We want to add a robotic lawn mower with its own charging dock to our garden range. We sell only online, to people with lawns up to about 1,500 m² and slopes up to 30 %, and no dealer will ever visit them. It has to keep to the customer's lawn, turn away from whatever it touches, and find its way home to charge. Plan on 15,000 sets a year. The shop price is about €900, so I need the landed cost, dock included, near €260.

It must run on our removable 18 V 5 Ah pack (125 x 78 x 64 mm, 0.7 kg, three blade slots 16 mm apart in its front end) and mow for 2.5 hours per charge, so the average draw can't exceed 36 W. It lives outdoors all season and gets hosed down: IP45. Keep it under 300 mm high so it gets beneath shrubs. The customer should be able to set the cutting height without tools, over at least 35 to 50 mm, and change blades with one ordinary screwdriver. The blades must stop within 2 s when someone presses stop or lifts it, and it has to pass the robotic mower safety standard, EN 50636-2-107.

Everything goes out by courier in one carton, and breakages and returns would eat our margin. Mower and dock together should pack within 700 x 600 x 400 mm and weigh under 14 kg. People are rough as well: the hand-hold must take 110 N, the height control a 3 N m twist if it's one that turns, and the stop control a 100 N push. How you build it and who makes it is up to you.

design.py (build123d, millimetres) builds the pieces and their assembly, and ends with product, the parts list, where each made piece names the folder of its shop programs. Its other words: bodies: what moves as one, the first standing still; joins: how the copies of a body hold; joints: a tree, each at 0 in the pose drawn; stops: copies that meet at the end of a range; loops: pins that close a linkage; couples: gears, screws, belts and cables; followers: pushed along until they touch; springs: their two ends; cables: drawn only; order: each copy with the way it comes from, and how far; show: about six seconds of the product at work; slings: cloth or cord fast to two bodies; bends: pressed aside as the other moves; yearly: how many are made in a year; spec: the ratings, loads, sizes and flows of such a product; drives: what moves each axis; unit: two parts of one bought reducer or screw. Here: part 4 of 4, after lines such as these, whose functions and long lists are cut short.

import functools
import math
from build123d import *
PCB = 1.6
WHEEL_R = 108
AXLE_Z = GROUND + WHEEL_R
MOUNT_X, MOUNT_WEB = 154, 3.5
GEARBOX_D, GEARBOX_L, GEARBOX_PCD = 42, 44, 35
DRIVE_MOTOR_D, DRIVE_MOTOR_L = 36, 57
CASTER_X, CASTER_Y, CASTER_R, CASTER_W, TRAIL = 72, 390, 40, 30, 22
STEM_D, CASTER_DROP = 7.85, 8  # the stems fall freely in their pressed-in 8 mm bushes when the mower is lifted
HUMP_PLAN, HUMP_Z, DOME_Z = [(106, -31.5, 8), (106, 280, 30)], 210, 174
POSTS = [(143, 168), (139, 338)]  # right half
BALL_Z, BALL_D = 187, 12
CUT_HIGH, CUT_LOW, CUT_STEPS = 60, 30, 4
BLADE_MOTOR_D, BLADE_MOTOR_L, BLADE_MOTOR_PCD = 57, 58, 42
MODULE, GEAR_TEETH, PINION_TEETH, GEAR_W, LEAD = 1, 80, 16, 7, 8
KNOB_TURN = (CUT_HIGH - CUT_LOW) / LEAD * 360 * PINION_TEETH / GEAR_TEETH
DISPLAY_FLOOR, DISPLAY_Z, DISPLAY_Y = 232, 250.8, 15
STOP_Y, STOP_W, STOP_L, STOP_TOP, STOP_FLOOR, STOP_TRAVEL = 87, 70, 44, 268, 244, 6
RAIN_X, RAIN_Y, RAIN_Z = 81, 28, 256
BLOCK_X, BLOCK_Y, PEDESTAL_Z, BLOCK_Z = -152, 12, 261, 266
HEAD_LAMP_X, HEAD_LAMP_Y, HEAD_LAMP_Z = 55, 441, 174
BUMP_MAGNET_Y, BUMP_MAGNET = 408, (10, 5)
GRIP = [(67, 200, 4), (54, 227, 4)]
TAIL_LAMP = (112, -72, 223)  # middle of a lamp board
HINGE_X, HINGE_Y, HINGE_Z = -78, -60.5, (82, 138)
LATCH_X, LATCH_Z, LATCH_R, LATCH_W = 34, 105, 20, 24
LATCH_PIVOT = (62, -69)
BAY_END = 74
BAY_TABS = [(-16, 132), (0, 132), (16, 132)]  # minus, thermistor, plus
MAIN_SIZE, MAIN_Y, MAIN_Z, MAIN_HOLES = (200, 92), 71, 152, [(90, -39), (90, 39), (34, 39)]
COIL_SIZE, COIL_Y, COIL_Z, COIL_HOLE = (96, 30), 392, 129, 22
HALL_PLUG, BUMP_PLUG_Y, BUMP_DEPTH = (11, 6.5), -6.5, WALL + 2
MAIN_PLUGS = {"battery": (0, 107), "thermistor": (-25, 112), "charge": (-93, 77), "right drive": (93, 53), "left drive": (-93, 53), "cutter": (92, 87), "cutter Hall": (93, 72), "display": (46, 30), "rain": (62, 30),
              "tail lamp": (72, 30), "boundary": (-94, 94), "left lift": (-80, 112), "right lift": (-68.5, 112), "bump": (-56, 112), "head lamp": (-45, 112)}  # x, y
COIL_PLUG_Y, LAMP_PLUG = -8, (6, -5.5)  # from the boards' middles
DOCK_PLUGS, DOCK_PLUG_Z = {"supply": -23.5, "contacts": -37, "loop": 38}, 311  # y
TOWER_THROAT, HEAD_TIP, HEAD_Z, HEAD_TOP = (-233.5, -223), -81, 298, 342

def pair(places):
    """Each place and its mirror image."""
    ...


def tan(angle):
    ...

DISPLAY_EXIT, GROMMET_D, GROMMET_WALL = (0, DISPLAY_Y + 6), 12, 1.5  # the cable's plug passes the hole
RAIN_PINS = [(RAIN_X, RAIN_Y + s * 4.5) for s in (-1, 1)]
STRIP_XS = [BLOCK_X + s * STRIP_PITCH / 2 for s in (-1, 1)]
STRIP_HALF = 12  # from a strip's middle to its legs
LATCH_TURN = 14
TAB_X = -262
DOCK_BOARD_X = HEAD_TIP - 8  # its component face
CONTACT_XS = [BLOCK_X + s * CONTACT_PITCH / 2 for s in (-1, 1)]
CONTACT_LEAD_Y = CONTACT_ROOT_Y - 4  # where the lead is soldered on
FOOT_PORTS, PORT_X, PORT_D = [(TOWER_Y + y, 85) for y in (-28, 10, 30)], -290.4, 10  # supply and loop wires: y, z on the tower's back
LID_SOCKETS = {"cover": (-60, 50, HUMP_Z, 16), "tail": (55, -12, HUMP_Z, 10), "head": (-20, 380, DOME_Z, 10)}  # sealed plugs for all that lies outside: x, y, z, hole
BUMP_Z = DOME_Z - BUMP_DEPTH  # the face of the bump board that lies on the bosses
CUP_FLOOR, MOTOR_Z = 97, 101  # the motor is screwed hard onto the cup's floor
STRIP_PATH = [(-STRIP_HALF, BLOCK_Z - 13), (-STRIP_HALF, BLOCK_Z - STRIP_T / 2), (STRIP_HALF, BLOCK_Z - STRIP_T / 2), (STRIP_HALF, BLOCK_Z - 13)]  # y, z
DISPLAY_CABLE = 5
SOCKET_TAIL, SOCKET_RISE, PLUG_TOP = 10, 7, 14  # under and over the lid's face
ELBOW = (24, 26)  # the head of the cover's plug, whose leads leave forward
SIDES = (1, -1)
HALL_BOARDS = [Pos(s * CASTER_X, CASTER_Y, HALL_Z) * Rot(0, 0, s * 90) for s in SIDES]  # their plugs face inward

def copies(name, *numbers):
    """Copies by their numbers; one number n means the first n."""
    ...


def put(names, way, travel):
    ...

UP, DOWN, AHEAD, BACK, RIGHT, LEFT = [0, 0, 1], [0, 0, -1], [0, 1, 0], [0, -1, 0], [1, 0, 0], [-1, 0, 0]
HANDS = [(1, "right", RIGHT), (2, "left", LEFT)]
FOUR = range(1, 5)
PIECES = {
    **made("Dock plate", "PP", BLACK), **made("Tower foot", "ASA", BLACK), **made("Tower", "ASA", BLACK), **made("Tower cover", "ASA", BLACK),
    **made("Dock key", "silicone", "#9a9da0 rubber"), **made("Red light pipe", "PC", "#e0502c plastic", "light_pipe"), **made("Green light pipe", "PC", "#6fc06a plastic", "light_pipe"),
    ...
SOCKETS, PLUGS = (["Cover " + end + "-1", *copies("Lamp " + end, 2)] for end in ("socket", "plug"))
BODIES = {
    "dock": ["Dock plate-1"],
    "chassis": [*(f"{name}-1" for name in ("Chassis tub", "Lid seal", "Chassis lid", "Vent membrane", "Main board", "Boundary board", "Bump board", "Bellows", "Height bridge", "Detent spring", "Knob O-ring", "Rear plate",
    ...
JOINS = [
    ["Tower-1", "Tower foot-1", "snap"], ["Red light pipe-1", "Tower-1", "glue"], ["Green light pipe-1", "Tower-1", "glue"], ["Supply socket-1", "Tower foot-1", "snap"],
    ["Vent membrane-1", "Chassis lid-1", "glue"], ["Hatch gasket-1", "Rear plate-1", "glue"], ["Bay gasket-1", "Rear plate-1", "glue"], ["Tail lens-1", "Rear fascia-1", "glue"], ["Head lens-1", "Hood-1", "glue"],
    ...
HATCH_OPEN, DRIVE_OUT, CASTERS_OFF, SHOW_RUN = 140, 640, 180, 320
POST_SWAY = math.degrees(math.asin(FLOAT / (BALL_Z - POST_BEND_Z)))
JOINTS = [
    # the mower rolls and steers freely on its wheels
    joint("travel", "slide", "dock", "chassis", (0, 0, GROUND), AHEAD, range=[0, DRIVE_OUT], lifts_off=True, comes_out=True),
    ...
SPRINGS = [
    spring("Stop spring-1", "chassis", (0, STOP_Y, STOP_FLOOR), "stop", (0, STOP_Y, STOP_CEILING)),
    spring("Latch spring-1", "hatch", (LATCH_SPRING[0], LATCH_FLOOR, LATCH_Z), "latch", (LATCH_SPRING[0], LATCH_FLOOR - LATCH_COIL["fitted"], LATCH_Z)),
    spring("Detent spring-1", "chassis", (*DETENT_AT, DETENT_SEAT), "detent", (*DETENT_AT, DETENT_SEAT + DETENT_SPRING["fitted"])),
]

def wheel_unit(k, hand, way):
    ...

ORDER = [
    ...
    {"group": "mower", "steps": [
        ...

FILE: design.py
        put(copies("Post spring", 4), UP, 70), put(copies("Ball stud", 4), UP, 40),
        {"group": "shell", "steps": [{"put": ["Hood-1"]}, put([*copies("Ball socket", 4), "Bump magnet-1", *copies("Head lamp board", 2)], DOWN, 65), put(copies("Head lamp screw", 4), DOWN, 50),
                                     put("Head lens-1", UP, 55), put("Skirt-1", DOWN, 60), put(copies("Hood screw", 6), DOWN, 145)]},
        put("@shell", UP, 210),
        {"group": "tail", "steps": [{"put": ["Rear fascia-1"]}, put("Tail lens-1", BACK, 40), put(copies("Tail lamp board", 2), AHEAD, 25), put(copies("Tail lamp screw", 4), AHEAD, 30)]},
        put("@tail", BACK, 65), put(copies("Fascia screw", 2) + copies("Grip screw", 2), BACK, 75),
        # the top cover is wired on the bench; its one plug goes in, like those of the lamps, before it is lowered
        {"group": "plunger", "steps": [{"put": ["Stop plunger-1"]}, put("Stop magnet-1", UP, 8)]},
        {"group": "top", "steps": [{"put": ["Top cover-1"]}, put(["Stop spring-1", "Charge block-1", "Display grommet-1", *copies("Rain pin", 2)], UP, 35), put(copies("Block screw", 2), DOWN, 40),
                                   put(copies("Charge strip", 2), UP, 20), put("@plunger", DOWN, 70), put("Stop button-1", UP, 35), put("Stop screw-1", DOWN, 60),
                                   put("Display board-1", UP, 20), put(copies("Display screw", 4), UP, 25), put("Display window-1", UP, 25), put("Key film-1", UP, 20)]},
        put(PLUGS, UP, 40), put("@top", UP, 70), put(copies("Cover screw", 2), UP, 40), put(copies("Deck screw", 2), DOWN, 185), put("Height knob-1", UP, 25),
        put("Battery-1", BACK, 145),
        {"group": "door", "steps": [{"put": ["Battery hatch-1"]}, put("Battery pad-1", AHEAD, 25)]},
        {**put("@door", BACK, 30), "turn": {"at": [HINGE_X, HINGE_Y, LATCH_Z], "axis": DOWN, "angle": 20}}, put("Hinge pin-1", DOWN, 30), put("Hinge pin-2", UP, 30), put("Latch spring-1", BACK, 20),
        {**put("Hatch latch-1", BACK, 30), "turn": {"at": [*LATCH_PIVOT, LATCH_Z], "axis": DOWN, "angle": LATCH_TURN / 2}}, put("Latch pin-1", DOWN, 62), put("Hatch plug-1", DOWN, 10),
        *(step for hand in HANDS for step in wheel_unit(*hand)),
        put("Blade guard-1", DOWN, 40), put(copies("Guard screw", 4), DOWN, 35), put("Disc hub-1", DOWN, 25), put("Spindle washer-1", DOWN, 15), put("Spindle screw-1", DOWN, 25),
        {"group": "disc", "steps": [{"put": ["Cutting disc-1"]}, put(copies("Blade insert", 3), UP, 12), put(copies("Blade", 3), DOWN, 10), put(copies("Blade screw", 3), DOWN, 15)]},
        put("@disc", DOWN, 30), put(copies("Disc screw", 3), DOWN, 25)]},
    put("@mower", UP, 200),
    {"group": "tower", "steps": [{"put": ["Tower-1"]}, put(copies("Dock key", 2), LEFT, 8), put(["Red light pipe-1", "Green light pipe-1"], RIGHT, 10), put("Dock board-1", DOWN, 45),
                                 {"group": "contacts", "steps": [{"put": ["Tower cover-1"]}, put(copies("Dock contact", 2), DOWN, 10), put(copies("Contact screw", 2), DOWN, 20)]},
                                 put("@contacts", DOWN, 200), put(copies("Head screw", 4), DOWN, 40)]},
    # the board's leads hang down the tower, are drawn out through the foot's ports and joined there; socket and terminals go in last
    put("@tower", UP, 60), put(["Supply socket-1", *copies("Loop terminal", 2)], LEFT, 20),
]


def cable(d, colour, body, *way):
    """A cable along straight runs with rounded corners; a body's name in the way hands it over to that body."""
    stops = []
    for item in way:
        if isinstance(item, str):
            body = item
        else:
            stops.append((body, Vector(item)))
    runs = [b - a for (_, a), (_, b) in zip(stops, stops[1:])]
    marks = [(*stops[0], runs[0])]
    for k, ((body, here), come, go) in enumerate(zip(stops[1:], runs, runs[1:])):
        leg = min(4 * d * tan(come.get_angle(go) / 2), come.length / (2 if k else 1.1), go.length / (2 if k + 2 < len(runs) else 1.1))
        before, after = here - come.normalized() * leg, here + go.normalized() * leg
        marks += [(body, before, come)] * ((before - marks[-1][1]).length > 0.5) + [(body, after, go)]
    marks.append((*stops[-1], runs[-1]))
    return {"d": d, "finish": f"{colour} rubber", "through": [[body, [round(v, 2) for v in at], [round(v, 3) for v in run.normalized()]] for body, at, run in marks]}


def into(plug, z, dx=0, dy=0):
    """From the height z down into a plug of the main board."""
    x, y = MAIN_PLUGS[plug]
    return (x + dx, y + dy, z), (x + dx, y + dy, MAIN_Z + PCB)


def up_the_tower(x, y, z, plug, dy=0):
    """From a port of the foot, through a loop of slack, up to the dock's board."""
    y_end, down, up = DOCK_PLUGS[plug] + dy, TAB_X - 2, TAB_X + 22
    return (x, y, z), (down, y, z), (down, y, 32), (up, y, 32), (up, y, 80), (TAB_X + 6, y, 125), (TAB_X + 10, y, 275), (-215, y_end, DOCK_PLUG_Z), (DOCK_BOARD_X - PCB, y_end, DOCK_PLUG_Z)


def from_the_nose(plug, x, low, high, y=300):
    """Back along the left wall, and up under the hump to a plug of the main board."""
    return (x, y, low), (x, 250, low), (x, 190, high), (x, 138, high), *into(plug, high)


def from_socket(name, z, dx=0, dy=0):
    """Down from the tail of one of the lid's sockets to the height z."""
    x, y, face, _ = LID_SOCKETS[name]
    return (x + dx, y + dy, face - SOCKET_TAIL), (x + dx, y + dy, z)


def into_lamp_plug(name, z):
    x, y, face, _ = LID_SOCKETS[name]
    return (x, y, z), (x, y, face + PLUG_TOP)


def into_elbow(y, dx):
    """From the far end of a loop of slack on the lid back into the cover's plug."""
    x, at, face, _ = LID_SOCKETS["cover"]
    return (x + dx, y, ELBOW_Z), (x + dx, at + ELBOW[1] / 2, ELBOW_Z)


XT, VH, XH, PH = 5, 3.96, 2.5, 2  # pitches of the plugs
ELBOW_Z = HUMP_Z + 11
TAIL_PLUG_Y, TAIL_PLUG_Z = TAIL_LAMP[1] - 2, TAIL_LAMP[2] + LAMP_PLUG[1]
HEAD_PLUG_Y, HEAD_PLUG_Z = HEAD_LAMP_Y + LAMP_PLUG[1], HEAD_LAMP_Z + PCB + 2
TAIL_IN, TAIL_OUT, HEAD_IN, HEAD_OUT = TAIL_LAMP[0] - LAMP_PLUG[0], TAIL_LAMP[0] + LAMP_PLUG[0], HEAD_LAMP_X - LAMP_PLUG[0], HEAD_LAMP_X + LAMP_PLUG[0]
RIGHT_LIFT, LEFT_LIFT = (tuple((place * Pos(*HALL_PLUG, PCB + 2.1)).position) for place in HALL_BOARDS)
BUMP_PLUG = (0, BUMP_MAGNET_Y + BUMP_PLUG_Y, BUMP_Z - PCB)
MOTOR_LEAD_X, MOTOR_LEAD_Z = MOUNT_X - GEARBOX_L - DRIVE_MOTOR_L + 7, MOTOR_Z + BLADE_MOTOR_L - 3
BOARD_EDGE = MAIN_Y + MAIN_SIZE[1] / 2

CABLES = [
    # pack: minus and plus of 1.5 mm2, and the thermistor
    *(cable(2.8, colour, "chassis", (x, BAY_END + 9, z), (x, BOARD_EDGE + 12, z), (s * XT / 2, BOARD_EDGE + 12, 184), *into("battery", 184, s * XT / 2))
      for s, colour, (x, z) in zip((-1, 1), ("black", "red"), BAY_TABS[::2])),
    cable(1.4, "yellow", "chassis", (0, BAY_END + 9, BAY_TABS[1][1]), (0, 92, BAY_TABS[1][1]), (-24, 106, 142), (-24, BOARD_EDGE + 7, 142), (-24, BOARD_EDGE + 7, 172), *into("thermistor", 172, -PH / 2)),
    # drive motors: 3 x 0.34 mm2 and five sensor cores in one sheath
    *(cable(5.5, "black", "chassis", (way[0] * MOTOR_LEAD_X, 0, AXLE_Z + DRIVE_MOTOR_D / 2), (way[0] * MOTOR_LEAD_X, 0, 188), *into(f"{hand} drive", 188)) for _, hand, way in HANDS),
    # cutter: 3 x 0.75 mm2, and a cable of its own for the sensors; both hang in a loop
    *(cable(d, colour, "carrier", (x0, y, MOTOR_LEAD_Z), (x0, y, 178), (x, y + 4, 178), "chassis", (x, y - 16, 128), (x, 152, 128), (x, 132, z), *into(plug, z))
      for d, colour, x0, y, x, z, plug in ((5.5, "black", 19, 216, 90, 188, "cutter"), (4, "grey", 14, 230, 98, 197, "cutter Hall"))),
    # from the nose: boundary coils and both casters; the hood's sensors and the head lamps hang from the lid, with slack
    cable(4, "grey", "chassis", (0, COIL_Y + COIL_PLUG_Y, COIL_Z + PCB), (0, COIL_Y + COIL_PLUG_Y, 148), (-20, 350, 143), *from_the_nose("boundary", -98, 132, 180, 330)),
    cable(4, "grey", "chassis", LEFT_LIFT, (-44, *LEFT_LIFT[1:]), (-44, 345, 152), *from_the_nose("left lift", -91, 141, 176, 312)),
    cable(4, "grey", "chassis", RIGHT_LIFT, (38, *RIGHT_LIFT[1:]), (38, 372, 150), (30, 335, 133), *from_the_nose("right lift", -85, 132, 185, 308)),
    cable(4, "grey", "chassis", BUMP_PLUG, (*BUMP_PLUG[:2], 152), (20, 345, 152), (70, 330, 152), (70, 290, 152), *from_the_nose("bump", -94, 150, 192, 290)),
    cable(2.4, "black", "chassis", *from_socket("head", 153), (0, 355, 160), (10, 330, 160), (60, 320, 160), (60, 300, 160), *from_the_nose("head lamp", -86, 160, 199)),
    # from the hump's sockets, each with slack: display and STOP, rain pins, charging strips, tail lamps
    cable(5, "grey", "chassis", *from_socket("cover", 180, 3), (-25, 84, 180), (MAIN_PLUGS["display"][0], 84, 180), *into("display", 180)),
    *(cable(1.4, "blue", "chassis", *from_socket("cover", 172 + s, -2 + s, -4), (-30, -8, 172 + s), (30, 20, 172 + s), *into("rain", 172 + s, s * PH / 2)) for s in (-1, 1)),
    *(cable(2.2, colour, "chassis", *from_socket("cover", 182 + s * 2, -3.5, 2 + s * 1.5), (-62, 104, 182 + s * 2), (-86, 104, 182 + s * 2), *into("charge", 182 + s * 2, dy=-s * VH / 2))
      for s, colour in zip((-1, 1), ("red", "black"))),
    cable(2.4, "black", "chassis", *from_socket("tail", 180), (-10, -12, 180), (-10, 14, 180), (MAIN_PLUGS["tail lamp"][0] - 4, 14, 176), *into("tail lamp", 176)),
    # the top cover's harness lies in loops on the lid, so that the cover can be lifted to reach its plug
    cable(DISPLAY_CABLE, "grey", "chassis", (*DISPLAY_EXIT, DISPLAY_Z), (*DISPLAY_EXIT, 213), (-20, 46, 213), (-20, 130, 215), *into_elbow(130, 8)),
    *(cable(1.4, "blue", "chassis", (x, y, RAIN_Z - 11.2), (x, y, 216 + s), (x, 140 - s, 216 + s), *into_elbow(140 - s, s)) for s, (x, y) in zip((-1, 1), RAIN_PINS)),
    *(cable(2.2, colour, "chassis", (x, BLOCK_Y - STRIP_HALF, STRIP_PATH[0][1]), (x, BLOCK_Y - STRIP_HALF, 238 + s * 1.5), (-98 + s * 1.5, 0, 238 + s * 1.5), (-98 + s * 1.5, 50, ELBOW_Z), (-98 + s * 1.5, 130 - s * 1.5, ELBOW_Z),
            *into_elbow(130 - s * 1.5, -7 - s * 1.5)) for s, colour, x in zip((-1, 1), ("red", "black"), STRIP_XS)),
    # lamps: to the first board of each pair, and on to the second
    cable(2.4, "black", "chassis", (TAIL_IN, TAIL_PLUG_Y, TAIL_PLUG_Z), (TAIL_IN, TAIL_PLUG_Y, 203), (TAIL_IN, -58, 203), (88, -54, 224), (76, -30, 236), *into_lamp_plug("tail", 236)),
    cable(2.4, "black", "chassis", *(place for x, s in ((TAIL_OUT, 1), (-TAIL_IN, -1))
                                     for place in [(x, TAIL_PLUG_Y, TAIL_PLUG_Z), (x, TAIL_PLUG_Y, 198), (x, -57, 198), (s * 86, -57, 198), (s * 76, -42, 198)][::s])),
    cable(2.4, "black", "shell", (-HEAD_OUT, HEAD_PLUG_Y, HEAD_PLUG_Z), (-HEAD_OUT, 418, HEAD_PLUG_Z), "chassis", (-72, 385, 190), (-64, 345, 198), (-24, 345, 198), *into_lamp_plug("head", 198)),
    cable(2.4, "black", "shell", *((x, y, HEAD_PLUG_Z) for x, run in ((HEAD_IN, 1), (-HEAD_IN, -1)) for y in (HEAD_PLUG_Y, 423)[::run])),
    # dock: supply, both ends of the boundary loop, contacts
    *(cable(2.2, colour, "dock", *up_the_tower(PORT_X + 14, FOOT_PORTS[0][0] + s * VH / 2, FOOT_PORTS[0][1], "supply", s * VH / 2)) for s, colour in zip((1, -1), ("red", "black"))),
    *(cable(2.2, "green", "dock", *up_the_tower(PORT_X + 12, *port, "loop", s * XH / 2)) for s, port in zip((-1, 1), FOOT_PORTS[1:])),
    *(cable(1.8, colour, "dock", (x, CONTACT_LEAD_Y, HEAD_Z), (x, CONTACT_LEAD_Y, 326 - s * 3), (x, 24, 326 - s * 3), (-122, 24, 326 - s * 3), (-122, -6, 323 - s * 3), (-122, DOCK_PLUGS["contacts"] - s * XH / 2, DOCK_PLUG_Z + 2 - s * 2),
            (DOCK_BOARD_X - PCB, DOCK_PLUGS["contacts"] - s * XH / 2, DOCK_PLUG_Z)) for s, colour, x in zip((-1, 1), ("red", "black"), CONTACT_XS)),
]

product = {
    "name": "Robotic lawn mower with charging dock", "yearly": 15000,
    "pieces": PIECES, "bodies": BODIES, "joins": JOINS, "joints": JOINTS, "springs": SPRINGS, "order": ORDER,
    "couples": [{"follows": "lead screw", "drive": "height knob", "ratio": -GEAR_TEETH / PINION_TEETH, "between": ["Pinion-1", "Height gear-1"]},
                {"follows": "cutting height", "drive": "lead screw", "ratio": -LEAD / 360, "between": ["Lead nut-1", "Lead screw-1"], "unit": True}],
    "followers": [{"joint": "detent", "between": ["Detent ball-1", "Height gear-1"], "toward": 1}],
    "slings": [["Bellows-1", "chassis", "carrier"]],
    "bends": [*([f"Dock contact-{k}", f"Charge strip-{k}"] for k in (1, 2)), *([f"Ball socket-{k}", "Chassis tub-1"] for k in FOUR), ["Battery pad-1", "Battery-1"]],
    "stops": [*({"joint": "height knob", "at": at, "between": ["Height gear-1", "Chassis lid-1"]} for at in (-KNOB_TURN, 0)),
              {"joint": "stop", "at": 0, "between": ["Stop plunger-1", "Top cover-1"]}, {"joint": "stop", "at": -STOP_TRAVEL, "between": ["Stop button-1", "Top cover-1"]},
              *({"joint": "latch", "at": at, "between": ["Hatch latch-1", "Battery hatch-1"]} for at in (0, LATCH_TURN)), {"joint": "battery", "at": 0, "between": ["Battery-1", "Rear plate-1"]},
              *({"joint": f"{hand} swivel.slide", "at": at, "between": [f"{name}-{k}", f"Caster bush-{n}"]} for k, hand, _ in HANDS for at, name, n in ((0, "Caster fork", k), (-CASTER_DROP, "Caster stem", k + 2))),
              *({"joint": "post 1", "at": s * POST_SWAY, "between": ["Hood-1", "Chassis tub-1"]} for s in SIDES)],
    "loops": [{"between": ["shell", f"post {k}"], "at": [x, y, BALL_Z], "axis": RIGHT, "type": "ball"} for k, (x, y) in enumerate(pair(POSTS), 1) if k > 1],
    "drives": [*({"joint": f"{hand} drive", "by": [f"Gearmotor-{k}", f"Gearmotor shaft-{k}"], "rated": 3, "peak": 6, "speed": 180} for k, hand, _ in HANDS),
               {"joint": "cutter", "by": ["Blade motor-1", "Blade motor shaft-1"], "rated": 0.2, "peak": 0.26, "speed": 2800 * 6}],
    # Rails: pack 18 V (21 V full) on an XT30 plug and 1.5 mm2 wire, 12 A fuse; 5 V 2 A from it by a TPS5430; 3.3 V 0.8 A from that by an AMS1117. Dock: 24 V 3.75 A from its adapter, 4 A fuse; 5 V 0.1 A.
    # On and off: the power key or the dock starts the TPS5430 and the controller holds it on; off, the pack gives about 0.1 mA.
    # Drive motors (1.5 A, 3 A peak) and cutter (4 A, 5 A peak): a DRV8316 bridge (8 A) each, which limits the current to that peak by itself and reports a fault; a shunt and an INA180 give the pack's current.
    # STOP, hood and casters: each has Hall switches that pull a line low while their magnet is near. The pull-ups are on the main board, so a lost magnet, plug or wire means stop.
    # STOP (two lines) or a missing hood clears a latch, without the program: the drives' windings are shorted, and the cutter is cut off and shorted by three MOSFETs, which stops it in under 2 s. Only the power key sets it again.
    # Lift: when both casters have dropped, a second latch cuts off and brakes the cutter in the same way; the controller also reads each caster, and tilt from the inertial sensor.
    # Knocks: a three-axis Hall sensor on the two-wire bus tells 2 mm of the hood's travel from any side, and the drives brake over the other 6.
    # The boards outside the sealed chassis (display, lamps, dock) are lacquered
    # Boundary coils, rain pins and the pack's thermistor go to the controller's analogue inputs; display and keys to a two-wire port; the lamps to one MOSFET on 5 V.
    # Charging: dock board, its MOSFET, contacts, strips, then a CN3765 step-down charger on the main board (3 A, then 20.9 V). It needs no program; the controller holds it off when the pack is too hot or cold.
    # The dock's DRV8871 pulses the boundary loop.
    "cables": CABLES,
    "show": [{"move": {"height knob": -KNOB_TURN / (CUT_STEPS - 1)}, "seconds": 1.2}, {"move": {"cutter": 240}, "seconds": 0.8},
             {"move": {"travel": SHOW_RUN, **{f"{hand} {name}": round(math.degrees(SHOW_RUN / r)) for _, hand, _ in HANDS for name, r in (("drive", WHEEL_R), ("caster", CASTER_R))}, "cutter": 960},
              "seconds": 3, "steady": True},
             {"move": {"stop": -STOP_TRAVEL}, "seconds": 0.5}, {"move": {"stop": 0}, "seconds": 0.5}],
    "spec": {"grams": 12600, "volts": 18, "watts": 36, "ip": 45, "run_hours": 2.5,
             "loads": [{"on": "Rear fascia-1", "newtons": 110, "way": UP, "at": [0, -80, GRIP[1][1]]}, {"joint": "height knob", "newton_metres": 3}, {"joint": "stop", "newtons": 100}]},
}
